**Background**

A builder of robot loading cells needs a small pneumatic two-finger radial gripper. Its jaws swing rather than slide, and swing clear of the work, so that the robot can approach and leave in a straight line. The cells run two shifts in dry machine shops. The builder takes 1,000 a year and makes its own fingers.

**Goals**

- Both jaws swing together through 92°, from 2° past parallel to 90° open, in 0.5 s.
- Payload 1.4 kg: oily steel (friction 0.1), gripped 60 mm from the jaw pivots.
- Closing moment with parallel jaws at 6 bar: at least 12 N m, both jaws together.
- If the air fails, at least 2 N m stays on the work indefinitely.
- An open jaw withstands 7.5 N m pushing it further open.
- The user can limit the opening to any angle from 90° down to 10° a jaw, without dismantling the body.
- Stock 4 mm inductive and magnetic switches can report both ends of the swing.
- 3 million cycles between overhauls.

**Constraints**

- Housing section at most 60 × 38 mm; sensing parts may stand out another 10 mm. Length with closed jaws at most 125 mm. Mass at most 650 g.
- Filtered air, 4 to 6.5 bar, through two M5 ports in one narrow side. 5 to 60 °C.
- Existing end plates: four M4 screws on 40 × 18 mm, a 22 mm centring boss, a 3 mm pin at (−17.5, 0), and air through M3 ports at (17.5, 0) and (−12, 13).
- Existing side plates: two M4 screws, 40 mm apart across the body and 16 mm along it.
- Fingers: two M5 screws 16 mm apart, with a 5 mm dowel midway.
- Works cost at most 250 euros.

## Design

**What the grip asks for**

The work weighs 13.7 N. Two oily contacts with friction 0.1 need 69 N per finger just to hold it, or 4.1 N m per jaw at 60 mm. The 12 N m asked for both jaws covers that and leaves something for the robot's acceleration. The harder demands come together: this moment, a 92° swing and a short, slim body. I also carry two overload cases through the design: work gripped at the very end of closing at 6.5 bar, and 7.5 N m pushing each open jaw further.

**A lever that grows as the jaws close**

One piston drives both jaws through a common crosshead, so they move together and centre the work.

A rack and two pinions would be the obvious gearing. Everything except the stroke takes about 90 mm of length, which leaves at most 35 mm of stroke. Over 92° (1.61 rad) that gives a pinion radius of 21.8 mm. A 38 mm deep body has room for a bore of 32 mm, so air at 6 bar and some 100 N of spring pull with 552 N. That makes 12.0 N m before friction, so the rack falls short after it.

A toggle puts its leverage where the grip is. Each link is 12.55 mm long and pushes a pin 9.5 mm from the jaw's pivot. With parallel jaws the links lie 15° off dead centre, and the piston's lever is 36.8 mm. Fully open it is only 5.9 mm, where nothing is gripped. The whole swing takes 21.2 mm of stroke. The price is that the moment depends on the angle: at 10° open the lever is already down to 18 mm. Fingers must be made so that they meet the work near parallel.

The crosshead meets its upper stop with the links 7.5° short of dead centre, so the toggle cannot lock.

**Bore and body**

The magnetic switches lie in two grooves in the front, 18 mm apart. In a body 34 mm deep, a 28 mm bore leaves 1.2 mm of wall behind them, and 0.8 mm at their lower ends, where it widens to 28.8 mm; a 30 mm bore would leave 0.2 mm. With an 8 mm rod, the closing side has 565 mm², or 339 N at 6 bar. With the spring's 99 N the jaws close with 438 N × 36.8 mm = 16.1 N m before friction. I expect about 13.5 N m after it.

The body splits into a cylinder housing and a jaw housing. A single block would need a cover in the mounting face, where the screw pattern and air ports already take the room. With two housings the bore is blind, and the bronze guide bush that closes it is trapped in the joint. A register on the cylinder housing centres the two.

**Holding on without air**

A non-return valve would hold the pressure only until it leaks away. "Indefinitely" means a spring. It surrounds the rod, between guide bush and piston, and shares its length with the rod's seal and guide. Wire of 2.2 mm and 7.5 coils give 2.14 N/mm: 96 N closed and 141 N open.

The upper limit comes from the lowest air pressure. At 4 bar the piston pushes down with 246 N. Spring and end bumper take 141 and about 57 N, which leaves 48 N for friction. A much stronger spring would stop the jaws short of 90°. The wire reaches 830 MPa when open, about 930 with its curvature, so it is shot-peened.

**Links, pins and pivots**

Gripping at 2° past parallel and 6.5 bar is the linkage's worst case. The piston pulls with 464 N, half for each link: 232 N / sin 7.55°, or about 1.76 kN. That gives 16.2 N m a jaw and 67 MPa in the link eyes. Links and jaws are of 16MnCr5, case-hardened and ground. The pins are bought needle rollers of 4 × 13.8 mm, already hard and ground, and cheaper than pins of our own.

The link's push and the work's reaction both press the jaw's shaft outward, with 2.0 kN in total. Drawn-cup needle bearings for a 6 mm shaft are 10 mm outside. At 5 mm from the side face they would break through. Bronze bushes of 7 mm leave 1.5 mm of aluminium. Taken as a clamped beam, that strip sees about 170 MPa; with 8 mm bushes it would be about 440. The bushes are held to h6, so that they stay tight at 60 °C.

Each shaft turns with its jaw and carries a steel cam outside the body.

**Stopping and limiting the opening**

The crosshead lands on a stop cap across the jaw end. A jaw pushed open with 7.5 N m loads the crosshead through the short 5.9 mm lever: 15 N m / 5.9 mm is 2.54 kN, and the air adds 0.26 kN. This 2.8 kN is why the cap is of wear steel.

To limit the opening, a screw in the crosshead is wound out by a key, put in through a hole in the cap, and meets the cap sooner. It takes 15.4 mm of travel to come down to 10°. A brass pad under a lock screw holds it. The alternative, a screw through the cylinder's end, would need a seal and would lie under the adapter plate.

**Making 1,000 a year**

Both housings are milled from 7075 bar and hard anodised. A casting die would not pay at this number, and a sealed bore dislikes pores. The cylinder's bore is honed. Rod, shafts, bushes, piston and guide bush are turned. The two jaws are the same part turned round, and so are the two links and the two switch brackets. The bracket is moulded, from a tool without slides.

**Air and switches**

Both M5 ports are in the right side, above the jaws' sweep. The M3 ports in the mounting face are plugged until a plate uses them. There is no wiring on board. An inductive switch clamped under a bracket looks down at each cam: the right one reports closed, the left one open. Its cable leaves upward along the front. A ring magnet in the piston serves the grooves.

**Putting it together, and getting back in**

Bushes and dowels go into the jaw housing first. Rod, crosshead, limit screw, links and jaws are joined on the bench and slide in from the jaw end. The shafts are pressed in from the front, and the stop cap follows. Guide bush, spring and piston go on from above. The piston screw then keeps the spring captive, so the cylinder housing can come off for a new piston seal without the spring flying out. Its four screws are reached through corner pockets.

**Check against the brief**

- Swing of 92°: met at nominal sizes, with a stop at each end. Near 90°, 0.1 mm of stroke turns the jaws by 1°, so the stops' tolerances have still to be summed. Time: 0.39 s at 55 mm/s, set by exhaust throttles; to be tested.
- 12 N m at 6 bar: 16.1 before friction, about 13.5 expected; to be tested.
- 1.4 kg: to be tested. With parallel jaws at 6 bar, the expected 6.75 N m a jaw gives 112 N per finger and 22 N of friction against 13.7 N. That leaves about 0.6 g for acceleration, and only about 0.2 g at 4 bar. Grippers are usually chosen to hold twice the weight, here 27 N, so friction alone must not carry this load: the builder's fingers must also hold the work by its shape, from below and at the sides, and the work must leave room for that.
- 2 N m without air: with parallel jaws 3.6 before friction, about 2.6 expected; to be tested. On work gripped at 10° open it is missed: 108 N × 18 mm is just under 2 N m even before friction. With parallel jaws it holds 1.4 kg by friction only from a coefficient of 0.32, so oily work needs fingers that reach under it. To keep the 2 N m, all fingers must meet the work with the jaws parallel or just past it: at 2° open, 102 N × 28.4 mm is 2.9 N m, and the same share of friction leaves barely 2.1, too little to rely on. Work of another width may then need its own fingers.
- 7.5 N m on open jaws: the cap holds by calculation, with 875 MPa at worst against a yield of about 1,200. It isn't shown for the cap's four M2.5 screws: each takes 700 N before prying, and their class and preload must be settled by a full sum.
- Opening limit: met; 15.4 mm out, the 25 mm screw still fills its thread. Switches at both ends: seats and targets are there; switching is to be tested.
- 3 million cycles: to be tested. The spring has the least reserve: its wire swings between about 630 and 930 MPa, so its grade must be named and its fatigue worked out before release. So must that of the strip beside the pivots, where the bushes' press adds to the 170 MPa.
- Section 54 × 34 mm: met; the cams stand 8 mm off the front and less than 5 mm past the sides. Length 111.3 mm: met. Mass: about 0.56 kg, to be weighed.
- 4 to 6.5 bar: 48 N is left at the lowest pressure; to be tested.
- 60 °C: met for the bush fits, which keep at least 0.004 mm of press. 5 °C: opening at 4 bar with cold grease is to be tested.
- Plates, ports and fingers: met, with end threads on 40 × 18 mm, the 22 mm seat, pin hole and M3 ports as given, side holes 40 × 16 mm apart, and finger holes 16 mm apart with the dowel midway.
- 250 euros: not costed; suppliers' quotes and assembly times are needed first. Bought pins, plain bushes, repeated parts and the absence of casting tools serve it.

The weak spots are the moment's fall away from parallel, the thin strip beside the pivots, and the open jaw slot, which suits only dry shops.

The fingers are the builder's, so the model ends at the jaws, and a finger drawing packed with each gripper carries both demands. It shows a ledge under the work and cheeks beside it. With parallel jaws the finger seats are 34 mm apart, so for the widest piece, w mm wide, each pad stands (34 − w)/2 mm in from its seat. Pieces up to 3 mm narrower are then met at most 1.4° past parallel, before the stop at 2°. Both demands hold up the gripper's release, until the builder has agreed to them and sample fingers have carried oily 1.4 kg pieces at 4 bar and with the air cut off.

design.py (build123d, millimetres) builds the pieces and their assembly, and ends with product, the parts list, where each made piece names the folder of its shop programs. Its other words: bodies: what moves as one, the first standing still; joins: how the copies of a body hold; joints: a tree, each at 0 in the pose drawn; holds_by: the pair that keeps a setting, or hand, or load; stops: copies that meet at the end of a range; loops: pins that close a linkage; springs: their two ends; order: each copy with the way it comes from, and how far; show: about six seconds of the product at work; stands: false if it is held, hung or bolted down; mounted: what a wall, door or bench holds; bends: pressed aside as the other moves; yearly: how many are made in a year; spec: the ratings, loads, sizes and flows of such a product; drives: what moves each axis; tools: tool points with their payload; tolerances: datums, sizes and fits that matter, by piece. Part 1 of 2:

FILE: design.py
"""Pneumatic two-finger radial gripper, size 54: one piston swings two jaws through 92 degrees by toggle links; a stroke screw limits the opening."""
import math

from build123d import *


# Body: two stacked housings, each with its origin in the middle of the joint face
WIDTH, DEPTH = 54, 34
CYLINDER_H, FORK_H = 53.5, 41.5
Z_JOINT = 58
EDGE, BURR, LEAD = 0.3, 0.15, 0.5  # chamfers: on edges and seats; at threads and plain holes; where a seal or slide enters
PITCH = {2.5: 0.45, 3: 0.5, 4: 0.7, 5: 0.8, 7: 0.75}  # ISO 261: coarse threads, and M7 fine
M4_CLEAR, M3_CLEAR, M25_CLEAR = 4.5, 3.2, 2.7  # ISO 273
HOUSING_SCREW_X, HOUSING_SCREW_Y = 23, 13
HOUSING_SCREW_L, HOUSING_THREAD, HOUSING_DRILLED = 12, 9.5, 12  # ISO 4762 M4
DOWEL_D, DOWEL_L, DOWEL_X = 3, 8, 22  # ISO 8734
DOWEL_SEAT, DOWEL_SLIP = DOWEL_D - 0.02, DOWEL_D + 0.1  # tight in the jaw housing, free in the cylinder housing, which its register centres
DOWEL_PRESSED, DOWEL_HOLE_H, DOWEL_VENT_D = 4.5, 5, 2

# Cylinder housing
BORE_D, BORE_H = 28, 48.8
RELIEF_D, RELIEF_H = 28.8, 22.3  # wider than the free piston seal, which passes both closing ports here without touching
RAMP_ANGLE, BORE_LEAD = 30, 0.7  # from the relief into the bore, and at the mouth
RAMP_SLOPE = math.tan(math.radians(RAMP_ANGLE))
AIR_POCKET_D, AIR_POCKET_H, AIR_POCKET_X = 20, 0.7, 3.9  # lets air in over the closed piston
POCKET_W, POCKET_DEEP, POCKET_H, POCKET_R, POCKET_BLEND, FLANGE = 11, 8, 18, 3, 0.5, 4  # corner pockets for the screw heads
GROOVE_X, GROOVE_W, GROOVE_L = 9, 3.2, 38.6
C_SLOT_D, C_SLOT_IN, C_SLOT_L, DRILL_POINT = 4.2, 2.2, GROOVE_L - GROOVE_W / 2, 140  # C-slot for a 4 mm magnetic switch, behind the groove's mouth
CROSS_HOLES = [(-20, CYLINDER_H - 9.5), (20, CYLINDER_H - 25.5)]  # side mounting, x and z
CROSS_BORE_D, CROSS_BORE_H = 8, 4.4  # counterbore for ISO 4762 M4
SLEEVE_D, SLEEVE_H = 7, 2.5  # seats for centring sleeves in the back
LABEL_L, LABEL_W, LABEL_T, LABEL_Z = 24, 9, 0.3, 9.5
LABEL_PLAY, LABEL_RECESS = 0.2, 0.4
PORT_M, PORT_Z = 5, (CYLINDER_H - 5, 18)  # M5 air ports: open, close
PORT_THREAD, PORT_DRILLED, PASSAGE_D, PASSAGE_L = 5.5, 7, 2, 14
MOUNT_X, MOUNT_Y, MOUNT_THREAD, MOUNT_DRILLED = 20, 9, 7, 9  # end mounting, four M4
CENTRING_D, CENTRING_H = 22, 2
CLOCKING_X, CLOCKING_H = -17.5, 5  # H7 for an ISO 8734 pin in the mounting face
DIRECT_M, DIRECT_PORTS = 3, [(17.5, 0), (-12, 13)]  # M3 air ports in the mounting face: open, close
DIRECT_THREAD, PLUG_L = 3.8, 3  # the plugs are set in thread sealant
NOTCH_D, NOTCH_W, NOTCH_REACH, NOTCH_Z = 12, 1.2, 17.2, 20.8  # joins the long drilling to the relief
DIRECT_DRILLED = (5.5, CYLINDER_H - NOTCH_Z + NOTCH_W)
NOTCH_AT = Vector(*DIRECT_PORTS[1]).normalized() * (NOTCH_REACH - NOTCH_D / 2) + Vector(0, 0, NOTCH_Z)
SPARE_Z = 2.1  # spare bracket threads

# Jaw housing
SLOT_W, SLOT_WEB, SLOT_R = 14, 6, 1
GUIDE_D = 22  # its arcs in both walls guide the crosshead
COLLAR_SEAT_D, COLLAR_SEAT_H, COLLAR_H = 31.5, 7.7, 1.45  # takes the guide bush's collar and, over it, the cylinder housing's register
COLLAR_ROOM = 0.1  # under the register, so that the housings close on their joint faces; the spring keeps the collar seated
REGISTER_D, REGISTER_H = COLLAR_SEAT_D - 0.05, COLLAR_SEAT_H - COLLAR_H - COLLAR_ROOM
Z_BUSH = Z_JOINT - COLLAR_SEAT_H
KEY_HOLE_D = 2.5  # in the back, in line with the lock screw when the jaws are closed
PIVOT_X, PIVOT_DROP = 22, 22.5
Z_PIVOT = Z_JOINT - PIVOT_DROP
WALL = (DEPTH - SLOT_W) / 2
BRACKET_SCREW_X, BRACKET_SCREW_PITCH, SMALL_SCREW_L = 17, 5.7, 8
BRACKET_THREAD, BRACKET_DRILLED = 6.3, 7.8

# Pivot bushes: thin, to leave the housing a wall of 1.5. The front one stops on a lip of the housing, the rear one on its flange
PIVOT_D, JOURNAL_SIZE, BEARING_OD = 6, 5, 7
BEARING_PRESS, BEARING_OVER = 0.03, 0.03  # the bores are reamed oversize: pressing closes them by 0.02, which leaves the shaft 0.04 of play
BEARING_LEAD, BEARING_TAPER = 0.6, 0.15
LIP_D, LIP_T = 6.3, 0.8
BEARING_L = WALL - LIP_T - 0.1
RIM_SEAT_D, RIM_D, RIM_T = 8, 7.8, 1

# Pivot shaft: origin in its back end. It is pressed into the jaw from the front, until its shoulder meets the rear bush
SHAFT_D, SHAFT_L = PIVOT_D - 0.03, 41.8
JOURNAL_D, SHAFT_SEAT = JOURNAL_SIZE - 0.03, SHAFT_D - 0.02

# Jaw: origin on the pivot, x outward
JAW_T, JAW_W, JAW_L, JAW_EDGE = 10, 13.9, 35.2, 0.5
KNEE_Z, BEVEL_ANGLE = 4.2, 35
FINGER_HOLE_Z, FINGER_HOLE_PITCH = -22.2, 8
FINGER_SCREW_D, FINGER_DOWEL_D = 5.5, 5  # ISO 273 for M5; H7 for an ISO 8734 pin
BOSS_R, JAW_FILLET, FINGER_SEAT_TOP = 3.8, 2.6, -5  # the inner face is the finger's seat, flat up to here
FORK_W, FORK_FLOOR, FORK_END, FORK_R, FORK_ROOT = 7, 4.9, 1.3, 1.5, 0.5
JOURNAL_L = (DEPTH - JAW_W) / 2
OVERCLOSE, OPENING = 2, 90

# Toggle
CRANK_R, CRANK_ANGLE = 9.5, 114
LINK_L, LINK_T, LINK_R, LINK_WAIST, LINK_FILLET, LINK_HOLE = 12.55, FORK_W - 0.1, 3.3, 4, 3, 4.03
PIN_D, PIN_L, PIN_X = 4, 13.8, 6  # DIN 5402 needle rollers, pressed in; the walls leave one 0.1 to wander in a jaw, 0.7 in the crosshead
PIN_SEAT = PIN_D - 0.02


def toggle(opening):
    """At this jaw angle: the height of the crosshead's pins over the pivots, and the link's slope."""
    crank = math.radians(CRANK_ANGLE + opening)
    slope = math.acos((PIVOT_X + CRANK_R * math.cos(crank) - PIN_X) / LINK_L)
    return CRANK_R * math.sin(crank) - LINK_L * math.sin(slope), math.degrees(slope)


PIN_RISE, LINK_SLOPE = toggle(-OVERCLOSE)
Z_PINS = Z_PIVOT + PIN_RISE
STROKE = PIN_RISE - toggle(OPENING)[0]
CRANK_PIN = Vector(CRANK_R, 0).rotate(Axis.Z, CRANK_ANGLE)

# Crosshead: origin between its pins. With closed jaws its top meets the guide bush, with open jaws its foot meets the stop cap
CROSSHEAD_D, CROSSHEAD_W, CROSSHEAD_STEM = GUIDE_D - 0.05, 19, 10.4
CROSSHEAD_TOP, CROSSHEAD_FOOT, CROSSHEAD_SHOULDER, CROSSHEAD_SLOT = round(Z_BUSH - Z_PINS, 2), 3.5, 3.5, 3.6
PIN_SPOT_D, PIN_SPOT_Y = 5, PIN_L / 2
NUT_TOP = 8.2  # the stroke screw's thread runs from the slot up to the floor of the rod's socket
NECK_D, SOCKET_H, SOCKET_PILOT, SOCKET_THREAD = 10, 9.5, 3.4, 8.35  # the rod's ground end centres it, and its nose is tightened onto the floor
NECK_TOP = NUT_TOP + SOCKET_H

# Stroke screw: origin under its head, which lies between the links and against the crosshead at the widest opening.
# Wound out by a key through the stop cap, it meets the cap before the crosshead does
STROKE_SCREW_M, STROKE_SCREW_L, STROKE_HEAD_D, STROKE_HEAD_GAP = 4, 25, 5, 0.1
STROKE_HEAD_L = CROSSHEAD_SLOT + CROSSHEAD_FOOT - STROKE_HEAD_GAP
STROKE_RELIEF_D, STROKE_RELIEF_W, STROKE_KEY, STROKE_KEY_H, STROKE_KEY_DRILLED = 3, 1.5, 2, 3, 4
LOCK_M, LOCK_L, LOCK_Z, LOCK_THREAD_Y = 3, 5, 5.4, 4.2  # ISO 4026, in the back of the crosshead
PAD_D, PAD_L = 2.3, 3.2  # pressed on the stroke screw's thread by the lock screw, this brass pad holds 0.4 N m against 0.1
KEY_HOLE_Z = round(Z_PINS + LOCK_Z - Z_JOINT, 1)

# Stop cap: origin in its stop face. It bridges the jaw end of the guide, and its waist leaves room for the fingers
CAP_L, CAP_W, CAP_T, CAP_R, CAP_WAIST, CAP_BLEND, CAP_HOLE, CAP_PLAY = 26, 28, 3, 3.5, 14, 1.5, 2.8, 0.2
STOP_SCREW_X, STOP_SCREW_Y, CAP_SINK_D = CAP_L / 2 - CAP_R, CAP_W / 2 - CAP_R, 5.6  # ISO 10642 M2.5
CAP_SEAT = round(Z_PINS - STROKE - CROSSHEAD_FOOT - Z_JOINT + FORK_H, 2)
Z_CAP = Z_JOINT - FORK_H + CAP_SEAT

# Piston: origin in its top face
PISTON_GAP = 0.3  # to the floor of the bore
Z_PISTON = Z_JOINT + BORE_H - PISTON_GAP
PISTON_D, PISTON_RIM, PISTON_H = BORE_D - 0.4, 4.2, 6  # the rod carries it, 0.1 off centre at most, so only its seal touches the bore
SEAL_ID, SEAL_CORD, SEAL_LAND, SEAL_GROOVE = 25, 1.8, 1, 2.4  # O-ring ISO 3601
MAGNET_OD, MAGNET_ID, MAGNET_T, MAGNET_PLAY = 20, 10, 3, 0.2  # ferrite: 7 mT in the C-slots and 1.1 mT in its side lobes, for switches of 2 to 3 mT
MAGNET_TOL, MAGNET_GLUE = 0.4, 0.5  # its faces are ground, its outside is as fired, plus or minus 2%; it is bedded in epoxy
MAGNET_POCKET_D, MAGNET_POCKET_H = MAGNET_OD + MAGNET_TOL + MAGNET_GLUE, MAGNET_T + MAGNET_PLAY
PISTON_SCREW_M, PISTON_SCREW_L = 3, 10  # ISO 4762
PIP_SEAT_D, PIP_H = 5.5, 1.2  # the pip centres the piston in the rod's end, and squeezes the O-ring there
PIP_D = PIP_SEAT_D - 0.03

# Piston rod: origin in its lower end
ROD_SIZE = 8
ROD_D = ROD_SIZE - 0.03  # f8, for the seal
Z_ROD = Z_PINS + NUT_TOP
ROD_L = round(Z_PISTON - PISTON_H - Z_ROD, 2)
ROD_LEAD, ROD_TAPER = 1.4, 0.5  # 20 degree lead-in for the seal: length, depth
ROD_RING_ID, ROD_RING_CORD, ROD_RING_GAP = 3, 1, 0.8
PIP_SEAT_H = PIP_H + ROD_RING_GAP
ROD_TOP_THREAD, ROD_TOP_DRILLED = 8.2, 9.7
ROD_M, ROD_NOSE_D, ROD_NOSE_L, ROD_THREAD_END, ROD_SHOULDER = 7, 6, 2.3, 5.8, 7.3  # the relief behind the thread has the nose's diameter
ROD_HOLLOW_D, ROD_HOLLOW_H = 4.2, 21  # room for the stroke screw

# Spring, shot-peened and with ground ends: 2.14 N/mm, 96 N closed and 141 N open
SPRING_OD, SPRING_WIRE, SPRING_COILS, SPRING_FREE, SPRING_PILOT_D = 26.8, 2.2, 7.5, 92, 22

# Bumper: brakes the piston over the last of the widest opening. It is of 50 Shore A, soft enough for the lowest air pressure
BUMPER_D, BUMPER_HOLE, BUMPER_T, BUMPER_SQUEEZE = 18, 11, 3, 0.3

# Guide bush: origin in its underside
COLLAR_D, SPIGOT_D, SPRING_SEAT, PILOT_H, HUB_D = COLLAR_SEAT_D - 0.2, RELIEF_D - 0.05, 4.7, 1.7, BUMPER_D
BUSH_RING_ID, BUSH_RING_CORD, BUSH_RING_ROOT, BUSH_RING_Z, BUSH_RING_GROOVE = 26, 1.5, 26.4, 3, 2
HUB_TOP = round(Z_PISTON - PISTON_H - STROKE - BUMPER_T + BUMPER_SQUEEZE - Z_BUSH, 2)
BUSH_TIP_D, BUSH_TOP = BUMPER_HOLE - 0.2, HUB_TOP + 2  # centres the bumper, and lengthens the guide
ROD_SEAL_OD, ROD_SEAL_H, WIPER_H, ROD_SEAL_Z, ROD_SEAL_GROOVE = 14, 4, 1, 11.6, 4.5
SEAL_LIP_D, SEAL_LIP_T, NECK_ROOM_D = 12.4, 1.2, ROD_SEAL_OD + 0.2  # the seal snaps in over this lip, and is hooked out to renew it
SPRING_FITTED = round(Z_PISTON - PISTON_RIM - Z_BUSH - SPRING_SEAT, 1)

# Switching cam
CAM_L, CAM_W, CAM_T, CAM_NOSE, CAM_SLIT, CAM_GAP, CAM_SCREW_Y, CAM_EDGE = 16, 7.5, 7.5, 2.2, 1, 0.5, -5.3, 0.2

# Sensor bracket: origin in the middle of its back
BRACKET_W, BRACKET_T, BRACKET_X, BRACKET_R, DRAFT = 12, 5, 20, 0.5, 1
BRACKET_BORE_D, BRACKET_GRIP = 4.7, 2.7
SWITCH_D, SWITCH_BED = 4, 3.7  # clamps a 4 mm inductive switch against the housing
BRACKET_SCREW_Z = [-BRACKET_W / 2 + way * BRACKET_SCREW_PITCH / 2 for way in (1, -1)]

UP = (Align.CENTER, Align.CENTER, Align.MIN)
DOWN = (Align.CENTER, Align.CENTER, Align.MAX)
FRONT = Plane.XZ.offset(DEPTH / 2)
BACK = Plane(origin=(0, DEPTH / 2, 0), x_dir=(-1, 0, 0), z_dir=(0, 1, 0))
RIGHT = Plane.YZ.offset(WIDTH / 2)
UNDER = Plane(origin=(0, 0, 0), x_dir=(1, 0, 0), z_dir=(0, 0, -1))


def sunk_hole(d, depth, edge=EDGE):
    """A hole with a chamfered mouth, at each of the current locations."""
    Cylinder(d / 2, depth, align=DOWN, mode=Mode.SUBTRACT)
    Cone(d / 2, d / 2 + edge, edge, align=DOWN, mode=Mode.SUBTRACT)


def tapped_hole(size, thread, drilled):
    """A thread at its major diameter, and the core hole under it."""
    sunk_hole(size, thread, BURR)
    Cylinder((size - PITCH[size]) / 2, drilled, align=DOWN, mode=Mode.SUBTRACT)


def make_cylinder_housing():
    with BuildPart() as housing:
        with BuildSketch(Plane.XZ):
            Rectangle(WIDTH, CYLINDER_H, align=(Align.CENTER, Align.MIN))
        extrude(amount=DEPTH / 2, both=True)
        chamfer(housing.edges().filter_by(Axis.Y), EDGE)
        with BuildSketch(FRONT, BACK):  # corner pockets
            with Locations((0, FLANGE + POCKET_H / 2)), GridLocations(WIDTH, 0, 2, 1):
                RectangleRounded(2 * POCKET_W, POCKET_H, POCKET_R)
        pockets = extrude(amount=-POCKET_DEEP, mode=Mode.PRIVATE)
        for pocket in pockets.solids():
            floor = pocket.faces().filter_by(Axis.Y).sort_by(lambda face: abs(face.center().Y))[0]
            add(pocket.fillet(POCKET_BLEND, floor.edges()), mode=Mode.SUBTRACT)
        with BuildSketch(FRONT):  # sensor grooves
            with Locations((0, CYLINDER_H)), GridLocations(2 * GROOVE_X, 0, 2, 1):
                SlotOverall(2 * GROOVE_L, GROOVE_W, rotation=90)
        extrude(amount=-C_SLOT_IN, mode=Mode.SUBTRACT)
        wide_faces = housing.faces().filter_by(Axis.Y).sort_by(Axis.Y)
        chamfer(wide_faces[0].edges() + wide_faces[-1].edges(), EDGE)

        with Locations((0, C_SLOT_IN - DEPTH / 2, CYLINDER_H)), GridLocations(2 * GROOVE_X, 0, 2, 1):
            Hole(C_SLOT_D / 2, C_SLOT_L)
        with Locations((0, C_SLOT_IN - DEPTH / 2, CYLINDER_H - C_SLOT_L)), GridLocations(2 * GROOVE_X, 0, 2, 1):
            Cone(0, C_SLOT_D / 2, C_SLOT_D / 2 / math.tan(math.radians(DRILL_POINT / 2)), align=DOWN, mode=Mode.SUBTRACT)
        with BuildSketch(FRONT):  # label recess
            with Locations((0, LABEL_Z)):
                SlotOverall(LABEL_L + 2 * LABEL_PLAY, LABEL_W + 2 * LABEL_PLAY)
        extrude(amount=-LABEL_RECESS, mode=Mode.SUBTRACT)
        with Locations(FRONT), Locations(*CROSS_HOLES):
            sunk_hole(CROSS_BORE_D, CROSS_BORE_H, BURR)
            Hole(M4_CLEAR / 2, DEPTH)
        with Locations(BACK), Locations(*[(-x, z) for x, z in CROSS_HOLES]):
            sunk_hole(SLEEVE_D, SLEEVE_H)
        with Locations(FRONT), Locations((0, SPARE_Z)), GridLocations(2 * BRACKET_SCREW_X, 0, 2, 1):
            tapped_hole(2.5, BRACKET_THREAD, BRACKET_DRILLED)

        with Locations(Plane.XY.offset(CYLINDER_H)):  # mounting face
            sunk_hole(CENTRING_D, CENTRING_H)
            with GridLocations(2 * MOUNT_X, 2 * MOUNT_Y, 2, 2):
                tapped_hole(4, MOUNT_THREAD, MOUNT_DRILLED)
            with Locations((CLOCKING_X, 0)):
                sunk_hole(DOWEL_D, CLOCKING_H)
            for port, drilled in zip(DIRECT_PORTS, DIRECT_DRILLED):
                with Locations(port):
                    tapped_hole(DIRECT_M, DIRECT_THREAD, drilled)

        Cylinder(REGISTER_D / 2, REGISTER_H, align=DOWN)
        chamfer(housing.faces().sort_by(Axis.Z)[0].edges(), EDGE)
        with BuildSketch(Plane.XZ):  # mouth, relief, ramp and bore
            Polygon((0, -REGISTER_H), (RELIEF_D / 2 + BORE_LEAD * RAMP_SLOPE, -REGISTER_H), (RELIEF_D / 2, BORE_LEAD - REGISTER_H), (RELIEF_D / 2, RELIEF_H),
                    (BORE_D / 2, RELIEF_H + (RELIEF_D - BORE_D) / 2 / RAMP_SLOPE), (BORE_D / 2, BORE_H), (0, BORE_H), align=None)
        revolve(axis=Axis.Z, mode=Mode.SUBTRACT)
        with Locations(UNDER):  # joint face
            with GridLocations(2 * HOUSING_SCREW_X, 2 * HOUSING_SCREW_Y, 2, 2):
                sunk_hole(M4_CLEAR, FLANGE)
            with GridLocations(2 * DOWEL_X, 0, 2, 1):
                sunk_hole(DOWEL_SLIP, DOWEL_HOLE_H)
        with BuildSketch(Plane.XY.offset(BORE_H)):
            SlotCenterPoint((AIR_POCKET_X / 2, 0), (AIR_POCKET_X, 0), AIR_POCKET_D)
        extrude(amount=AIR_POCKET_H, mode=Mode.SUBTRACT)
        with Locations(NOTCH_AT):
            Cylinder(NOTCH_D / 2, NOTCH_W, mode=Mode.SUBTRACT)

        with Locations(RIGHT), Locations(*[(0, z) for z in PORT_Z]):  # air ports
            tapped_hole(PORT_M, PORT_THREAD, PORT_DRILLED)
            Hole(PASSAGE_D / 2, PASSAGE_L)
    return housing.part


def make_jaw_housing():
    with BuildPart() as housing:
        Box(WIDTH, DEPTH, FORK_H, align=DOWN)
        chamfer(housing.edges().filter_by(Axis.Y), EDGE)
        wide_faces = housing.faces().filter_by(Axis.Y)
        chamfer(wide_faces.edges(), EDGE)
        with BuildSketch(Plane.YZ):  # jaw slot
            with Locations((0, -SLOT_WEB)):
                RectangleRounded(SLOT_W, FORK_H, SLOT_R, align=(Align.CENTER, Align.MAX))
            with Locations((0, -FORK_H)):
                Trapezoid(SLOT_W + 2 * EDGE, EDGE, 45, align=(Align.CENTER, Align.MIN))
        extrude(amount=WIDTH, both=True, mode=Mode.SUBTRACT)

        sunk_hole(COLLAR_SEAT_D, COLLAR_SEAT_H)
        Hole(GUIDE_D / 2, FORK_H)
        with BuildSketch(Plane.XY.offset(-FORK_H)):  # seat of the stop cap
            RectangleRounded(CAP_L + 2 * CAP_PLAY, CAP_W + 2 * CAP_PLAY, CAP_R + CAP_PLAY)
        extrude(amount=CAP_SEAT, mode=Mode.SUBTRACT)
        with BuildSketch(Plane.XY.offset(-FORK_H)):
            RectangleRounded(CAP_L + 2 * (CAP_PLAY + EDGE), CAP_W + 2 * (CAP_PLAY + EDGE), CAP_R + CAP_PLAY + EDGE)
        extrude(amount=EDGE, taper=45, mode=Mode.SUBTRACT)
        with Locations(UNDER.offset(FORK_H - CAP_SEAT)):
            sunk_hole(GUIDE_D, 1, LEAD)
            with GridLocations(2 * STOP_SCREW_X, 2 * STOP_SCREW_Y, 2, 2):
                tapped_hole(2.5, BRACKET_THREAD, BRACKET_DRILLED)
        with GridLocations(2 * HOUSING_SCREW_X, 2 * HOUSING_SCREW_Y, 2, 2):
            tapped_hole(4, HOUSING_THREAD, HOUSING_DRILLED)
        with GridLocations(2 * DOWEL_X, 0, 2, 1):
            sunk_hole(DOWEL_SEAT, DOWEL_HOLE_H)
            Hole(DOWEL_VENT_D / 2, SLOT_WEB)

        with Locations(FRONT), Locations((0, -PIVOT_DROP)), GridLocations(2 * PIVOT_X, 0, 2, 1):
            sunk_hole(LIP_D, WALL)
        with Locations(BACK), Locations((0, -PIVOT_DROP)), GridLocations(2 * PIVOT_X, 0, 2, 1):
            Hole(RIM_SEAT_D / 2, RIM_T)
            with Locations((0, 0, -RIM_T)):
                sunk_hole(BEARING_OD, DEPTH - RIM_T - LIP_T, BURR)
        with Locations(BACK), Locations((0, KEY_HOLE_Z)):
            sunk_hole(KEY_HOLE_D, DEPTH / 2)
        with Locations(FRONT), Locations(*[(0, z) for z in BRACKET_SCREW_Z]), GridLocations(2 * BRACKET_SCREW_X, 0, 2, 1):
            tapped_hole(2.5, BRACKET_THREAD, BRACKET_DRILLED)
    return housing.part


def make_jaw_outline(stock=0):
    """The jaw seen along its pivot: bar, bevel, and the boss of the link pin. The stock is for grinding the finger seat."""
    half = JAW_T / 2
    bevel = Vector(-1, 0).rotate(Axis.Z, -BEVEL_ANGLE)
    seat_top = Vector(-half, FINGER_SEAT_TOP)
    reach = seat_top - CRANK_PIN
    tangent = CRANK_PIN + reach.normalized().rotate(Axis.Z, -math.degrees(math.acos(BOSS_R / reach.length))) * BOSS_R
    with BuildSketch() as outline:
        Polygon(seat_top - Vector(stock, 0), (-half - stock, -JAW_L), (half, -JAW_L), (half, KNEE_Z), Vector(half, KNEE_Z) + bevel * JAW_T, tangent, align=None)
        with Locations(CRANK_PIN):
            Circle(BOSS_R)
        hollows = [outline.vertices().sort_by_distance(near)[0] for near in (seat_top, CRANK_PIN + Vector(BOSS_R, 0))]
        fillet(hollows, JAW_FILLET)
        chamfer(outline.vertices().group_by(Axis.Y)[0], JAW_EDGE)
    return outline.sketch


def make_jaw():
    outline = make_jaw_outline()
    with BuildPart() as jaw:
        extrude(Plane.XZ * outline, amount=JAW_W / 2, both=True)
        chamfer(jaw.faces().filter_by(Axis.Y).edges(), EDGE)
        with BuildSketch(Plane.XY.offset(FORK_FLOOR)):  # fork for the link
            with Locations((FORK_END, 0)):
                RectangleRounded(2 * JAW_T, FORK_W, FORK_R, align=(Align.MAX, Align.CENTER))
        fork = extrude(amount=JAW_T, mode=Mode.PRIVATE)
        add(fork.fillet(FORK_ROOT, fork.edges().group_by(Axis.Z)[0]), mode=Mode.SUBTRACT)
        for way in (1, -1):
            with Locations(Plane(origin=(0, way * JAW_W / 2, 0), z_dir=(0, way, 0))):
                sunk_hole(SHAFT_SEAT, JAW_W / 2)
            with Locations(Plane(origin=(CRANK_PIN.X, way * JAW_W / 2, CRANK_PIN.Y), z_dir=(0, way, 0))):
                sunk_hole(PIN_SEAT, JAW_W / 2)
        with Locations(Plane.YZ.offset(JAW_T / 2)), Locations((0, FINGER_HOLE_Z)):
            sunk_hole(FINGER_DOWEL_D, JAW_T, BURR)
            with GridLocations(0, 2 * FINGER_HOLE_PITCH, 1, 2):
                sunk_hole(FINGER_SCREW_D, JAW_T, BURR)
    return jaw.part


def make_link_outline():
    with BuildSketch() as outline:
        Rectangle(LINK_L, LINK_WAIST)
        with GridLocations(LINK_L, 0, 2, 1):
            Circle(LINK_R)
        fillet([v for v in outline.vertices() if abs(abs(v.Y) - LINK_WAIST / 2) < 0.01], LINK_FILLET)
    return outline.sketch


def make_toggle_link():
    outline = make_link_outline()
    with BuildPart() as link:
        extrude(outline, amount=LINK_T / 2, both=True)
        chamfer(link.faces().filter_by(Axis.Z).edges(), EDGE)
        with Locations(Plane.XY.offset(LINK_T / 2), UNDER.offset(LINK_T / 2)), GridLocations(LINK_L, 0, 2, 1):
            sunk_hole(LINK_HOLE, LINK_T / 2, BURR)
    return link.part


def make_crosshead():
    with BuildPart() as head:
        with BuildSketch(Plane.XY.offset(-CROSSHEAD_FOOT)):
            Circle(CROSSHEAD_D / 2)
        extrude(amount=CROSSHEAD_FOOT + CROSSHEAD_TOP)
        chamfer(head.edges().filter_by(GeomType.CIRCLE).sort_by(Axis.Z)[-1], LEAD)
        with BuildSketch(Plane.XZ):  # the T
            with Locations((0, CROSSHEAD_SHOULDER)):
                Rectangle(CROSSHEAD_W, CROSSHEAD_W, align=(Align.CENTER, Align.MAX))
            Rectangle(CROSSHEAD_STEM, CROSSHEAD_TOP, align=(Align.CENTER, Align.MIN))
        extrude(amount=GUIDE_D, both=True, mode=Mode.INTERSECT)
        with BuildSketch(Plane.YZ):  # fork for both links
            with Locations((0, -CROSSHEAD_FOOT)):
                Rectangle(FORK_W, CROSSHEAD_FOOT + CROSSHEAD_SLOT, align=(Align.CENTER, Align.MIN))
                Trapezoid(FORK_W + 2 * EDGE, EDGE, 45, align=(Align.CENTER, Align.MIN))
        extrude(amount=GUIDE_D, both=True, mode=Mode.SUBTRACT)
        with Locations((0, 0, CROSSHEAD_TOP)):
            Cylinder(NECK_D / 2, NECK_TOP - CROSSHEAD_TOP, align=UP)
        chamfer(head.edges().sort_by(Axis.Z)[-1], BURR)
        with Locations((0, 0, NECK_TOP)):  # socket for the rod
            sunk_hole(ROD_SIZE, SOCKET_PILOT)
            tapped_hole(ROD_M, SOCKET_THREAD, SOCKET_H)
        with Locations(UNDER.offset(-CROSSHEAD_SLOT)):
            sunk_hole(STROKE_SCREW_M, NUT_TOP - CROSSHEAD_SLOT, BURR)
        with Locations(Plane.ZX.offset(GUIDE_D / 2)), Locations((LOCK_Z, 0)):
            tapped_hole(LOCK_M, GUIDE_D / 2 - LOCK_THREAD_Y, GUIDE_D / 2)
        with Locations(Plane.ZX.offset(PIN_SPOT_Y)), GridLocations(0, 2 * PIN_X, 1, 2):
            Cylinder(PIN_SPOT_D / 2, GUIDE_D, align=UP, mode=Mode.SUBTRACT)
            sunk_hole(PIN_SEAT, GUIDE_D)
    return head.part


def make_stroke_screw():
    with BuildPart() as screw:
        with BuildSketch(Plane.XZ) as section:
            Polygon((0, -STROKE_HEAD_L), (STROKE_HEAD_D / 2, -STROKE_HEAD_L), (STROKE_HEAD_D / 2, 0), (STROKE_RELIEF_D / 2, 0), (STROKE_RELIEF_D / 2, STROKE_RELIEF_W),
                    (STROKE_SCREW_M / 2, STROKE_RELIEF_W), (STROKE_SCREW_M / 2, STROKE_SCREW_L), (0, STROKE_SCREW_L), align=None)
            chamfer(section.vertices().sort_by_distance((STROKE_HEAD_D / 2, -STROKE_HEAD_L))[0], BURR)
            chamfer(section.vertices().sort_by_distance((STROKE_SCREW_M / 2, STROKE_SCREW_L))[0], LEAD)
        revolve(axis=Axis.Z)
        with Locations(UNDER.offset(STROKE_HEAD_L)):
            Hole(STROKE_KEY / 2, STROKE_KEY_DRILLED)
        with BuildSketch(Plane.XY.offset(-STROKE_HEAD_L)):
            RegularPolygon(STROKE_KEY / 2, 6, major_radius=False)
        extrude(amount=STROKE_KEY_H, mode=Mode.SUBTRACT)
    return screw.part


def make_lock_pad():
    with BuildPart() as pad:
        Cylinder(PAD_D / 2, PAD_L, align=DOWN)
        chamfer(pad.edges().filter_by(GeomType.CIRCLE).sort_by(Axis.Z)[-1], BURR)
    return pad.part


def make_piston():
    seal_top, seal_foot, pip_end = -SEAL_LAND, -SEAL_LAND - SEAL_GROOVE, -PISTON_H - PIP_H
    with BuildPart() as piston:
        with BuildSketch(Plane.XZ) as section:
            Polygon((0, 0), (0, pip_end), (PIP_D / 2, pip_end), (PIP_D / 2, -PISTON_H), (SPRING_PILOT_D / 2, -PISTON_H), (SPRING_PILOT_D / 2, -PISTON_RIM),
                    (PISTON_D / 2, -PISTON_RIM), (PISTON_D / 2, seal_foot), (SEAL_ID / 2, seal_foot), (SEAL_ID / 2, seal_top), (PISTON_D / 2, seal_top), (PISTON_D / 2, 0), align=None)
            corners = [(PISTON_D / 2, 0), (PISTON_D / 2, -PISTON_RIM), (SPRING_PILOT_D / 2, -PISTON_H), (PIP_D / 2, pip_end)]
            chamfer([section.vertices().sort_by_distance(corner)[0] for corner in corners], EDGE)
        revolve(axis=Axis.Z)
        sunk_hole(MAGNET_POCKET_D, MAGNET_POCKET_H)
        Hole(M3_CLEAR / 2)
    return piston.part


def make_piston_rod():
    nose, thread = ROD_NOSE_D / 2, ROD_M / 2
    with BuildPart() as rod:
        with BuildSketch(Plane.XZ) as section:
            Polygon((0, 0), (nose, 0), (nose, ROD_NOSE_L), (thread, ROD_NOSE_L + thread - nose), (thread, ROD_THREAD_END), (nose, ROD_THREAD_END), (nose, ROD_SHOULDER),
                    (ROD_D / 2, ROD_SHOULDER), (ROD_D / 2, ROD_L - ROD_LEAD), (ROD_D / 2 - ROD_TAPER, ROD_L), (0, ROD_L), align=None)
            chamfer([section.vertices().sort_by_distance(corner)[0] for corner in ((nose, 0), (ROD_D / 2, ROD_SHOULDER))], BURR)
        revolve(axis=Axis.Z)
        with Locations((0, 0, ROD_L)):
            sunk_hole(PIP_SEAT_D, PIP_SEAT_H, BURR)
            tapped_hole(PISTON_SCREW_M, ROD_TOP_THREAD, ROD_TOP_DRILLED)
        with Locations(UNDER):
            sunk_hole(ROD_HOLLOW_D, ROD_HOLLOW_H, BURR)
    return rod.part


def make_guide_bush():
    ring_foot, ring_top, pilot_top = BUSH_RING_Z - BUSH_RING_GROOVE / 2, BUSH_RING_Z + BUSH_RING_GROOVE / 2, SPRING_SEAT + PILOT_H
    with BuildPart() as bush:
        with BuildSketch(Plane.XZ) as section:
            Polygon((0, 0), (COLLAR_D / 2, 0), (COLLAR_D / 2, COLLAR_H), (SPIGOT_D / 2, COLLAR_H), (SPIGOT_D / 2, ring_foot), (BUSH_RING_ROOT / 2, ring_foot), (BUSH_RING_ROOT / 2, ring_top),
                    (SPIGOT_D / 2, ring_top), (SPIGOT_D / 2, SPRING_SEAT), (SPRING_PILOT_D / 2, SPRING_SEAT), (SPRING_PILOT_D / 2, pilot_top), (HUB_D / 2, pilot_top), (HUB_D / 2, HUB_TOP),
                    (BUSH_TIP_D / 2, HUB_TOP), (BUSH_TIP_D / 2, BUSH_TOP), (0, BUSH_TOP), align=None)
            corners = [(COLLAR_D / 2, 0), (SPIGOT_D / 2, SPRING_SEAT), (SPRING_PILOT_D / 2, pilot_top), (HUB_D / 2, HUB_TOP), (BUSH_TIP_D / 2, BUSH_TOP)]
            chamfer([section.vertices().sort_by_distance(corner)[0] for corner in corners], EDGE)
        revolve(axis=Axis.Z)
        with Locations(UNDER):
            sunk_hole(NECK_ROOM_D, ROD_SEAL_Z - SEAL_LIP_T)
        with Locations(UNDER.offset(SEAL_LIP_T - ROD_SEAL_Z)):
            sunk_hole(SEAL_LIP_D, SEAL_LIP_T, LEAD)
        with Locations((0, 0, ROD_SEAL_Z)):
            Cylinder(ROD_SEAL_OD / 2, ROD_SEAL_GROOVE, align=UP, mode=Mode.SUBTRACT)
        with Locations(UNDER.offset(-ROD_SEAL_Z - ROD_SEAL_GROOVE)):
            sunk_hole(ROD_SIZE, BUSH_TOP)
    return bush.part


def make_cap_outline():
    with BuildSketch() as outline:
        RectangleRounded(CAP_L, CAP_W, CAP_R)
        with GridLocations(CAP_L + CAP_WAIST, 0, 2, 1):
            Rectangle(CAP_L, SLOT_W, mode=Mode.SUBTRACT)
        fillet(outline.vertices().filter_by_position(Axis.Y, -SLOT_W / 2, SLOT_W / 2), CAP_BLEND)
    return outline.sketch


def make_stop_cap():
    outline = make_cap_outline()
    with BuildPart() as cap:
        extrude(outline, amount=-CAP_T)
        Hole(CAP_HOLE / 2)
        with Locations(UNDER.offset(CAP_T)), GridLocations(2 * STOP_SCREW_X, 2 * STOP_SCREW_Y, 2, 2):
            CounterSinkHole(M25_CLEAR / 2, CAP_SINK_D / 2, CAP_T, 90)
    return cap.part


def make_bumper():
    with BuildPart() as bumper:
        with BuildSketch():
            Circle(BUMPER_D / 2)
            Circle(BUMPER_HOLE / 2, mode=Mode.SUBTRACT)
        extrude(amount=BUMPER_T)
    return bumper.part


def make_spring():
    with BuildPart() as spring:
        with BuildSketch():
            Circle(SPRING_OD / 2)
            Circle(SPRING_OD / 2 - SPRING_WIRE, mode=Mode.SUBTRACT)
        extrude(amount=SPRING_FITTED)
    return spring.part


def bearing_shell(bore, length):
    """A bush on z = 0, with its two lead-ins at the top."""
    outside = (BEARING_OD + BEARING_PRESS) / 2
    Cylinder(outside, length - BEARING_LEAD, align=UP)
    with Locations((0, 0, length)):
        Cone(outside, outside - BEARING_TAPER, BEARING_LEAD, align=DOWN)
        sunk_hole(bore + BEARING_OVER, length, BURR)


def make_pivot_bush():
    with BuildPart() as bush:
        bearing_shell(PIVOT_D, BEARING_L)
    return bush.part


def make_rear_bush():
    with BuildPart() as bush:
        Cylinder(RIM_D / 2, RIM_T, align=UP)
        bearing_shell(JOURNAL_SIZE, WALL)
    return bush.part


def make_pivot_shaft():
    with BuildPart() as shaft:
        with BuildSketch(Plane.XZ) as section:
            Polygon((0, 0), (JOURNAL_D / 2, 0), (JOURNAL_D / 2, JOURNAL_L), (SHAFT_D / 2 - BEARING_TAPER, JOURNAL_L), (SHAFT_D / 2, JOURNAL_L + BEARING_LEAD), (SHAFT_D / 2, SHAFT_L), (0, SHAFT_L), align=None)
            chamfer([section.vertices().sort_by_distance(corner)[0] for corner in ((JOURNAL_D / 2, 0), (SHAFT_D / 2, SHAFT_L))], EDGE)
        revolve(axis=Axis.Z)
    return shaft.part


def make_cam_outline():
    with BuildSketch() as outline:
        Rectangle(CAM_W, CAM_L)
        chamfer(outline.vertices().group_by(Axis.Y)[-1], CAM_NOSE)
    return outline.sketch


def make_switching_cam():
    outline = make_cam_outline()
    with BuildPart() as cam:
        extrude(outline, amount=CAM_T)
        chamfer(cam.faces().filter_by(Axis.Z).edges(), CAM_EDGE)
        Hole(PIVOT_D / 2)
        with Locations(UNDER):
            sunk_hole(PIVOT_D, 1, CAM_EDGE)
        Box(CAM_SLIT, CAM_L, CAM_T, align=(Align.CENTER, Align.MAX, Align.MIN), mode=Mode.SUBTRACT)
        with Locations(Plane.YZ), Locations((CAM_SCREW_Y, CAM_T / 2)):  # clearance in one cheek, M2.5 in the other
            Cylinder(M25_CLEAR / 2, CAM_W, align=DOWN, mode=Mode.SUBTRACT)
            Cylinder(2.5 / 2, CAM_W, align=UP, mode=Mode.SUBTRACT)
    return cam.part


def make_bracket_block():
    with BuildPart() as block:
        with BuildSketch():
            Rectangle(BRACKET_W, BRACKET_W)
        extrude(amount=BRACKET_T, taper=DRAFT)
        fillet(block.edges() - block.faces().sort_by(Axis.Z)[0].edges(), BRACKET_R)
    return block.part


def make_switch_bed():
    centre = SWITCH_BED - SWITCH_D / 2
    with BuildPart() as bed:
        with BuildSketch(Plane.XZ) as section:
            with Locations((PIVOT_X - BRACKET_X, 0)):
                Trapezoid(SWITCH_D + 2 * centre * math.tan(math.radians(DRAFT)), SWITCH_BED, 90 - DRAFT, align=(Align.CENTER, Align.MIN))
            fillet(section.vertices().group_by(Axis.Y)[-1], SWITCH_D / 2 - 0.01)
        extrude(amount=BRACKET_W, both=True)
    return bed.part


def make_sensor_bracket():
    block, bed = make_bracket_block(), make_switch_bed()
    with BuildPart() as bracket:
        add(block)
        add(bed, mode=Mode.SUBTRACT)
        with Locations((BRACKET_SCREW_X - BRACKET_X, 0, BRACKET_GRIP)), GridLocations(0, BRACKET_SCREW_PITCH, 1, 2):
            Cone(BRACKET_BORE_D / 2, BRACKET_BORE_D / 2 + BRACKET_T * math.tan(math.radians(DRAFT)), BRACKET_T, align=UP, mode=Mode.SUBTRACT)
            Hole(M25_CLEAR / 2)
    return bracket.part


def make_label():
    with BuildPart() as label:
        with BuildSketch():
            SlotOverall(LABEL_L, LABEL_W)
        extrude(amount=LABEL_T)
    return label.part


# Bought parts
CAP_SCREW = {2.5: (4.5, 2), 3: (5.5, 2.5), 4: (7, 3)}  # ISO 4762: head diameter, key
SET_SCREW_KEY = {3: 1.5}  # ISO 4026
SUNK_SCREW = {2.5: (CAP_SINK_D, 1.5)}  # ISO 10642: head diameter, key


def make_cap_screw(size, length):
    head_d, key = CAP_SCREW[size]
    with BuildPart() as screw:
        Cylinder(head_d / 2, size, align=UP)
        chamfer(screw.edges().sort_by(Axis.Z)[-1], 0.09 * size)
        Cylinder(size / 2, length, align=DOWN)
        chamfer(screw.edges().sort_by(Axis.Z)[0], 0.12 * size)
        with BuildSketch(Plane.XY.offset(size)):
            RegularPolygon(key / 2, 6, major_radius=False)
        extrude(amount=-0.55 * size, mode=Mode.SUBTRACT)
    return screw.part


def make_sunk_screw(size, length):
    head_d, key = SUNK_SCREW[size]
    with BuildPart() as screw:
        Cylinder(size / 2, length, align=DOWN)
        chamfer(screw.edges().sort_by(Axis.Z)[0], 0.1 * size)
        Cone(size / 2, head_d / 2, (head_d - size) / 2, align=DOWN)
        with BuildSketch():
            RegularPolygon(key / 2, 6, major_radius=False)
        extrude(amount=-0.44 * size, mode=Mode.SUBTRACT)
    return screw.part


def make_set_screw(size, length):
    with BuildPart() as screw:
        Cylinder(size / 2, length, align=DOWN)
        chamfer(screw.edges().sort_by(Axis.Z)[0], 0.12 * size)
        with BuildSketch():
            RegularPolygon(SET_SCREW_KEY[size] / 2, 6, major_radius=False)
        extrude(amount=-min(0.39 * length, 0.65 * size), mode=Mode.SUBTRACT)
    return screw.part


def make_dowel_pin(d, length):
    lead = 0.16 * d
    with BuildPart() as pin:
        with Locations((0, 0, lead)):
            Cylinder(d / 2, length - lead, align=UP)
        fillet(pin.edges().sort_by(Axis.Z)[-1], 0.08 * d)
        Cone(d / 2 - lead * math.tan(math.radians(15)), d / 2, lead, align=UP)
    return pin.part


def make_link_pin():
    with BuildPart() as pin:
        Cylinder(PIN_D / 2, PIN_L)
        fillet(pin.edges().filter_by(GeomType.CIRCLE), EDGE)
    return pin.part


def make_o_ring(bore, cord):
    with BuildPart() as ring:
        Torus((bore + cord) / 2, cord / 2)
    return ring.part


def make_rod_seal():
    r, w, h = ROD_SIZE / 2, (ROD_SEAL_OD - ROD_SIZE) / 2, ROD_SEAL_H
    half = [(0.07, 0), (0.02, 0.06), (0.05, 0.4), (0, 0.82), (0.12, 1), (0.3, 1)]  # heel, flank and lip, in parts of the section
    wiper = [(r, -WIPER_H), (r + 0.15 * w, -WIPER_H), (r + 0.5 * w, 0)]
    with BuildPart() as seal:
        with BuildSketch(Plane.XZ):
            Polygon(*[(r + (1 - u) * w, v * h) for u, v in half], (r + w / 2, 0.55 * h), *[(r + u * w, v * h) for u, v in half[::-1]], *wiper, align=None)
        revolve(axis=Axis.Z)
    return seal.part


def make_magnet():
    with BuildPart() as magnet:
        Cylinder(MAGNET_OD / 2, MAGNET_T, align=UP)
        Hole(MAGNET_ID / 2)
        fillet(magnet.edges().filter_by(GeomType.CIRCLE), EDGE)
    return magnet.part

# Places, with the jaws closed; right side first
SIDES = (1, -1)
TO_FRONT, TO_BACK = Rot(90, 0, 0), Rot(-90, 0, 0)
JOINT = Pos(0, 0, Z_JOINT)
BUSH = Pos(0, 0, Z_BUSH)
PISTON = Pos(0, 0, Z_PISTON)
CROSSHEAD = Pos(0, 0, Z_PINS)
HALVES = [Rot(0, 0, 0), Rot(0, 0, 180)]
JAWS = [half * Pos(PIVOT_X, 0, Z_PIVOT) * Rot(0, OVERCLOSE, 0) for half in HALVES]
PIVOTS = [Pos(side * PIVOT_X, 0, Z_PIVOT) * TO_FRONT for side in SIDES]
HEAD_PINS = [Pos(side * PIN_X, 0, Z_PINS) for side in SIDES]
JAW_PINS = [Pos((jaw * Pos(CRANK_PIN.X, 0, CRANK_PIN.Y)).position) for jaw in JAWS]
CAMS = [pivot * Pos(0, 0, DEPTH / 2 + CAM_GAP) * Rot(0, 0, turn) for pivot, turn in zip(PIVOTS, (0, OPENING))]
CORNERS = [Pos(x * HOUSING_SCREW_X, y * HOUSING_SCREW_Y, Z_JOINT + FLANGE) for y in (-1, 1) for x in SIDES]

if __name__ == "__main__":
    jaw, link, shaft, cam, bracket = make_jaw(), make_toggle_link(), make_pivot_shaft(), make_switching_cam(), make_sensor_bracket()
    pin, dowel, bush, rear_bush = make_link_pin(), make_dowel_pin(DOWEL_D, DOWEL_L), make_pivot_bush(), make_rear_bush()
    housing_screw, small_screw = make_cap_screw(4, HOUSING_SCREW_L), make_cap_screw(2.5, SMALL_SCREW_L)
    sunk_screw, plug = make_sunk_screw(2.5, SMALL_SCREW_L), make_set_screw(DIRECT_M, PLUG_L)
    assembly = Compound(children=[
        JOINT * make_cylinder_housing(),  # Cylinder housing-1
        JOINT * make_jaw_housing(),  # Jaw housing-1
        *[corner * housing_screw for corner in CORNERS],  # Housing screw
        *[JOINT * Pos(side * DOWEL_X, 0, -DOWEL_PRESSED) * dowel for side in SIDES],  # Housing dowel
        *[JOINT * Pos(x, y, CYLINDER_H) * plug for x, y in DIRECT_PORTS],  # Port plug
        JOINT * Pos(0, LABEL_RECESS - DEPTH / 2, LABEL_Z) * TO_FRONT * make_label(),  # Label-1
        BUSH * make_guide_bush(),  # Guide bush-1
        BUSH * Pos(0, 0, BUSH_RING_Z) * make_o_ring(BUSH_RING_ID, BUSH_RING_CORD),  # Bush O-ring-1
        BUSH * Pos(0, 0, ROD_SEAL_Z) * make_rod_seal(),  # Rod seal-1
        BUSH * Pos(0, 0, HUB_TOP) * make_bumper(),  # Bumper-1
        BUSH * Pos(0, 0, SPRING_SEAT) * make_spring(),  # Spring-1
        Pos(0, 0, Z_CAP) * make_stop_cap(),  # Stop cap-1
        *[Pos(x * STOP_SCREW_X, y * STOP_SCREW_Y, Z_CAP - CAP_T) * Rot(180, 0, 0) * sunk_screw for y in SIDES for x in SIDES],  # Stop screw
        PISTON * make_piston(),  # Piston-1
        PISTON * Pos(0, 0, -SEAL_LAND - SEAL_GROOVE / 2) * make_o_ring(SEAL_ID, SEAL_CORD),  # Piston seal-1
        PISTON * Pos(0, 0, -MAGNET_POCKET_H) * make_magnet(),  # Magnet-1
        PISTON * Pos(0, 0, -MAGNET_POCKET_H) * make_cap_screw(PISTON_SCREW_M, PISTON_SCREW_L),  # Piston screw-1
        PISTON * Pos(0, 0, -PISTON_H - ROD_L) * make_piston_rod(),  # Piston rod-1
        PISTON * Pos(0, 0, -PISTON_H - PIP_H - ROD_RING_GAP / 2) * make_o_ring(ROD_RING_ID, ROD_RING_CORD),  # Rod O-ring-1
        CROSSHEAD * Pos(0, 0, CROSSHEAD_SLOT) * make_stroke_screw(),  # Stroke screw-1
        CROSSHEAD * make_crosshead(),  # Crosshead-1
        CROSSHEAD * Pos(0, STROKE_SCREW_M / 2, LOCK_Z) * TO_FRONT * make_lock_pad(),  # Lock pad-1
        CROSSHEAD * Pos(0, STROKE_SCREW_M / 2 + PAD_L + LOCK_L, LOCK_Z) * TO_BACK * make_set_screw(LOCK_M, LOCK_L),  # Lock screw-1
        *[half * HEAD_PINS[0] * TO_FRONT * Rot(0, 0, LINK_SLOPE) * Pos(LINK_L / 2, 0, 0) * link for half in HALVES],  # Toggle link
        *[place * TO_BACK * pin for place in HEAD_PINS + JAW_PINS],  # Link pin
        *[place * jaw for place in JAWS],  # Jaw
        *[pivot * Pos(0, 0, -DEPTH / 2) * shaft for pivot in PIVOTS],  # Pivot shaft
        *[pivot * Pos(0, 0, DEPTH / 2 - LIP_T - BEARING_L) * bush for pivot in PIVOTS],  # Pivot bush
        *[pivot * Pos(0, 0, -DEPTH / 2) * rear_bush for pivot in PIVOTS],  # Rear bush
        *[place * cam for place in CAMS],  # Switching cam
        *[place * Pos(-CAM_W / 2, CAM_SCREW_Y, CAM_T / 2) * Rot(0, -90, 0) * small_screw for place in CAMS],  # Cam screw
        *[JOINT * Pos(0, -DEPTH / 2, -BRACKET_W / 2) * TO_FRONT * half * Pos(BRACKET_X, 0, 0) * bracket for half in HALVES],  # Sensor bracket
        *[JOINT * Pos(side * BRACKET_SCREW_X, -DEPTH / 2 - BRACKET_GRIP, z) * TO_FRONT * small_screw for side in SIDES for z in BRACKET_SCREW_Z],  # Bracket screw
    ])


def copies(name, *numbers):
    return [f"{name}-{number}" for number in numbers]


BAR, MOST_BAR = 6, 6.5
# Parallel jaws close with 13.5 N m at 6 bar, and with 2.6 N m on the spring alone, both after friction.
# Fully closed, the links stay 7.5 degrees short of dead centre. Work gripped there at 6.5 bar is the linkage's rating, 16.2 N m on each jaw.
CLOSING_FORCE = round(BAR / 10 * math.pi / 4 * (BORE_D**2 - ROD_SIZE**2))
LIMIT_TURN = 360 * (STROKE + STROKE_HEAD_GAP) / PITCH[STROKE_SCREW_M]
SWING = OVERCLOSE + OPENING
OLIVE = "#75704f anodised aluminium"
ABOVE, BELOW, AHEAD, BEHIND = [0, 0, 1], [0, 0, -1], [0, -1, 0], [0, 1, 0]


def thread(size, start, end, male=False):
    return {"male": male, "d": size, "pitch": PITCH[size], "from": [0, 0, start], "to": [0, 0, end]}


product = {
    "name": "Pneumatic two-finger radial gripper, size 54",
    "yearly": 1000,
    "pieces": {
        "Cylinder housing": {"folder": "cylinder_housing", "material": "aluminium 7075-T6", "finish": OLIVE},
        "Jaw housing": {"folder": "jaw_housing", "material": "aluminium 7075-T6", "finish": OLIVE},
        "Jaw": {"folder": "jaw", "material": "case-hardening steel 16MnCr5", "finish": "blackened steel"},
        "Toggle link": {"folder": "toggle_link", "material": "case-hardening steel 16MnCr5", "finish": "blackened steel"},
        "Pivot shaft": {"folder": "pivot_shaft", "material": "case-hardening steel 16MnCr5", "finish": "ground steel"},
        "Pivot bush": {"folder": "pivot_bush", "material": "phosphor bronze", "finish": "bronze"},
        "Rear bush": {"folder": "rear_bush", "material": "phosphor bronze", "finish": "bronze"},
        "Crosshead": {"folder": "crosshead", "material": "alloy steel 42CrMo4", "finish": "blackened steel",
                      "threads": [thread(ROD_M, NECK_TOP - SOCKET_PILOT, NECK_TOP - SOCKET_THREAD), thread(STROKE_SCREW_M, CROSSHEAD_SLOT, NUT_TOP)]},
        "Stroke screw": {"folder": "stroke_screw", "material": "alloy steel 42CrMo4", "finish": "blackened steel", "threads": [thread(STROKE_SCREW_M, STROKE_RELIEF_W, STROKE_SCREW_L, male=True)]},
        "Lock pad": {"folder": "lock_pad", "material": "brass C360", "finish": "brass"},
        "Piston rod": {"folder": "piston_rod", "material": "stainless steel 420", "finish": "stainless steel", "threads": [thread(ROD_M, ROD_THREAD_END, ROD_NOSE_L, male=True)]},
        "Piston": {"folder": "piston", "material": "aluminium 7075-T6", "finish": "anodised aluminium"},
        "Guide bush": {"folder": "guide_bush", "material": "phosphor bronze", "finish": "bronze"},
        "Stop cap": {"folder": "stop_cap", "material": "wear steel 450 HB", "finish": "blackened steel"},
        "Bumper": {"folder": "bumper", "material": "rubber NBR", "finish": "black rubber"},
        "Spring": {"folder": "spring", "material": "spring steel", "finish": "phosphated steel"},
        "Switching cam": {"folder": "switching_cam", "material": "steel C45", "finish": "nickel"},
        "Sensor bracket": {"folder": "sensor_bracket", "material": "PA6-GF30", "finish": "#26282e plastic"},
        "Label": {"folder": "label", "material": "PET", "finish": "#24365e plastic"},
        "Housing screw": {"bought": f"ISO4762 M4x{HOUSING_SCREW_L}", "finish": "zinc steel"},
        "Piston screw": {"bought": f"ISO4762 M{PISTON_SCREW_M}x{PISTON_SCREW_L}", "finish": "zinc steel"},
        "Bracket screw": {"bought": f"ISO4762 M2.5x{SMALL_SCREW_L}", "finish": "zinc steel"},
        "Cam screw": {"bought": f"ISO4762 M2.5x{SMALL_SCREW_L}", "finish": "zinc steel"},
        "Stop screw": {"bought": f"ISO10642 M2.5x{SMALL_SCREW_L}", "finish": "zinc steel"},
        "Port plug": {"bought": f"ISO4026 M{DIRECT_M}x{PLUG_L}"},
        "Lock screw": {"bought": f"ISO4026 M{LOCK_M}x{LOCK_L}"},
        "Piston seal": {"bought": f"ORING {SEAL_ID}x{SEAL_CORD}", "material": "rubber NBR"},
        "Bush O-ring": {"bought": f"ORING {BUSH_RING_ID}x{BUSH_RING_CORD}", "material": "rubber NBR"},
        "Rod O-ring": {"bought": f"ORING {ROD_RING_ID}x{ROD_RING_CORD}", "material": "rubber NBR"},
        "Rod seal": {"bought": "pneumatic rod seal 8 x 14 x 4 with wiper lip, polyurethane u-cup, 16 bar", "material": "TPU", "finish": "blue", "grams": 0.4},
        "Magnet": {"bought": "ferrite ring magnet 20 x 10 x 3, magnetised along, Y30, 0.39 T", "material": "hard ferrite", "finish": "dark grey", "grams": 3.5},
        "Link pin": {"bought": "needle roller 4 x 13.8, hardened and ground, DIN 5402", "material": "hardened steel, 60 HRC", "finish": "ground steel", "grams": 1.36},
        "Housing dowel": {"bought": "hardened dowel pin 3 m6 x 8, steel, ISO 8734", "material": "hardened steel, 60 HRC", "finish": "ground steel", "grams": 0.44},
    },
    # The pivot bushes are held closer than turning usually is, so that each is tight in its H7 seat, also when warm.
    "tolerances": {name: {"features": [{"at": [(BEARING_OD + BEARING_PRESS) / 2, 0, WALL / 2], "size": "h6", "ra": 0.8}]} for name in ("Pivot bush", "Rear bush")},
    "bodies": {
        "housing": ["Cylinder housing-1", "Jaw housing-1"],
        "crosshead": ["Crosshead-1", "Lock pad-1", "Lock screw-1", *copies("Link pin", 1, 2), "Piston rod-1", "Rod O-ring-1", "Piston-1", "Piston seal-1", "Magnet-1", "Piston screw-1"],
        "stroke screw": ["Stroke screw-1"],
        "right link": ["Toggle link-1"],
        "left link": ["Toggle link-2"],
        "right jaw": ["Jaw-1", "Pivot shaft-1", "Link pin-3", "Switching cam-1", "Cam screw-1"],
        "left jaw": ["Jaw-2", "Pivot shaft-2", "Link pin-4", "Switching cam-2", "Cam screw-2"],
    },
    "joins": [
        *[[copy, "Jaw housing-1", "press"] for copy in copies("Pivot bush", 1, 2) + copies("Rear bush", 1, 2) + copies("Housing dowel", 1, 2)],
        *[[pin, eye, "press"] for pin, eye in zip(copies("Link pin", 1, 2, 3, 4), copies("Crosshead", 1, 1) + copies("Jaw", 1, 2))],
        *[[f"Switching cam-{k}", f"Pivot shaft-{k}", "clamp"] for k in (1, 2)],
        *[[f"Pivot shaft-{k}", f"Jaw-{k}", "press"] for k in (1, 2)],
        ["Bumper-1", "Guide bush-1", "glue"],
        ["Magnet-1", "Piston-1", "glue"],
        ["Label-1", "Cylinder housing-1", "glue"],
    ],
    # The stroke's range is that of the widest opening; the opening limit shortens it by its own travel, to any angle
    "joints": [
        {"name": "stroke", "type": "slide", "on": "housing", "moves": "crosshead", "at": [0, 0, Z_PINS], "axis": BELOW, "range": [0, STROKE]},
        {"name": "opening limit", "type": "screw", "on": "crosshead", "moves": "stroke screw", "at": [0, 0, Z_PINS + LOCK_Z], "axis": BELOW, "pitch": PITCH[STROKE_SCREW_M], "range": [0, LIMIT_TURN],
         "holds_by": ["Lock pad-1", "Stroke screw-1"]},
        {"name": "right swing", "type": "hinge", "on": "housing", "moves": "right jaw", "at": [PIVOT_X, 0, Z_PIVOT], "axis": AHEAD, "range": [0, SWING]},
        {"name": "left swing", "type": "hinge", "on": "housing", "moves": "left jaw", "at": [-PIVOT_X, 0, Z_PIVOT], "axis": BEHIND, "range": [0, SWING]},
        {"name": "right toggle", "type": "hinge", "on": "crosshead", "moves": "right link", "at": list(HEAD_PINS[0].position), "axis": AHEAD},
        {"name": "left toggle", "type": "hinge", "on": "crosshead", "moves": "left link", "at": list(HEAD_PINS[1].position), "axis": BEHIND},
    ],
    "loops": [{"between": [f"{side} link", f"{side} jaw"], "at": list(place.position), "axis": BEHIND} for side, place in zip(("right", "left"), JAW_PINS)],
    "stops": [
        {"joint": "stroke", "at": 0, "between": ["Crosshead-1", "Guide bush-1"]},
        {"joint": "stroke", "at": STROKE, "between": ["Crosshead-1", "Stop cap-1"]},
        {"joint": "opening limit", "at": 0, "between": ["Stroke screw-1", "Crosshead-1"]},
        {"joint": "opening limit", "at": LIMIT_TURN, "between": ["Stroke screw-1", "Stop cap-1"]},
    ],
    "bends": [["Bumper-1", "Piston-1"]],
    "springs": [{"copy": "Spring-1", "from": ["housing", [0, 0, Z_BUSH + SPRING_SEAT]], "to": ["crosshead", [0, 0, Z_PISTON - PISTON_RIM]]}],
    # Supply: air at 4 to 6.5 bar from an outside 5/2 valve; the upper M5 port opens, the lower one closes, and on venting the spring closes.
    # There are no electrics on board: the 24 V switches for the brackets and grooves are accessories, and none is fitted.
    # Rated and peak are the air's closing force at 6 and 6.5 bar, without the spring; exhaust throttles set the speed.
    "drives": [{"joint": "stroke", "by": ["Cylinder housing-1", "Piston-1"], "rated": CLOSING_FORCE, "peak": round(CLOSING_FORCE * MOST_BAR / BAR), "speed": 55, "brake": False}],
    "tools": [{"on": "Jaw-1", "at": list((JAWS[0] * Pos(-JAW_T / 2, 0, FINGER_HOLE_Z)).position), "payload_kg": 1.4}],
    "stands": False,
    "mounted": ["Cylinder housing-1"],
    # Seals, bore, pins and bushes are greased. The rod goes in with high-strength thread locker; housing, piston, stop, cam and bracket screws with medium.
    "order": [
        {"put": ["Jaw housing-1"]},
        # The front bushes are laid into the slot, and pressed by a mandrel through the rear bores.
        *[{"put": [f"Pivot bush-{k}"], "path": [[0, WALL, 0], [side * 12, 0, 0]]} for k, side in zip((1, 2), SIDES)],
        {"put": copies("Rear bush", 1, 2), "from": BEHIND, "travel": 15},
        {"put": copies("Housing dowel", 1, 2), "from": ABOVE, "travel": 10},
        {"group": "linkage", "steps": [
            {"put": ["Crosshead-1"]},
            {"put": ["Piston rod-1"], "from": ABOVE, "travel": 12},  # tightened in a collet
            {"put": ["Stroke screw-1"], "from": BELOW, "travel": 35},
            {"put": ["Lock pad-1"], "from": BEHIND, "travel": 12},
            {"put": ["Lock screw-1"], "from": BEHIND, "travel": 12},
            {"put": copies("Toggle link", 1, 2), "from": BELOW, "travel": 15},
            {"put": copies("Link pin", 1, 2), "from": BEHIND, "travel": 20},
            {"put": ["Jaw-1"], "from": BELOW, "travel": 15},
            {"put": ["Jaw-2"], "from": BELOW, "travel": 15},
            {"put": copies("Link pin", 3, 4), "from": BEHIND, "travel": 20}]},
        {"put": ["@linkage"], "from": BELOW, "travel": 90},
        {"put": copies("Pivot shaft", 1, 2), "from": AHEAD, "travel": 40},  # the housing's back and the rear bushes lie on the press table
        {"put": ["Stop cap-1"], "from": BELOW, "travel": 25},
        {"put": copies("Stop screw", 1, 2, 3, 4), "from": BELOW, "travel": 25},
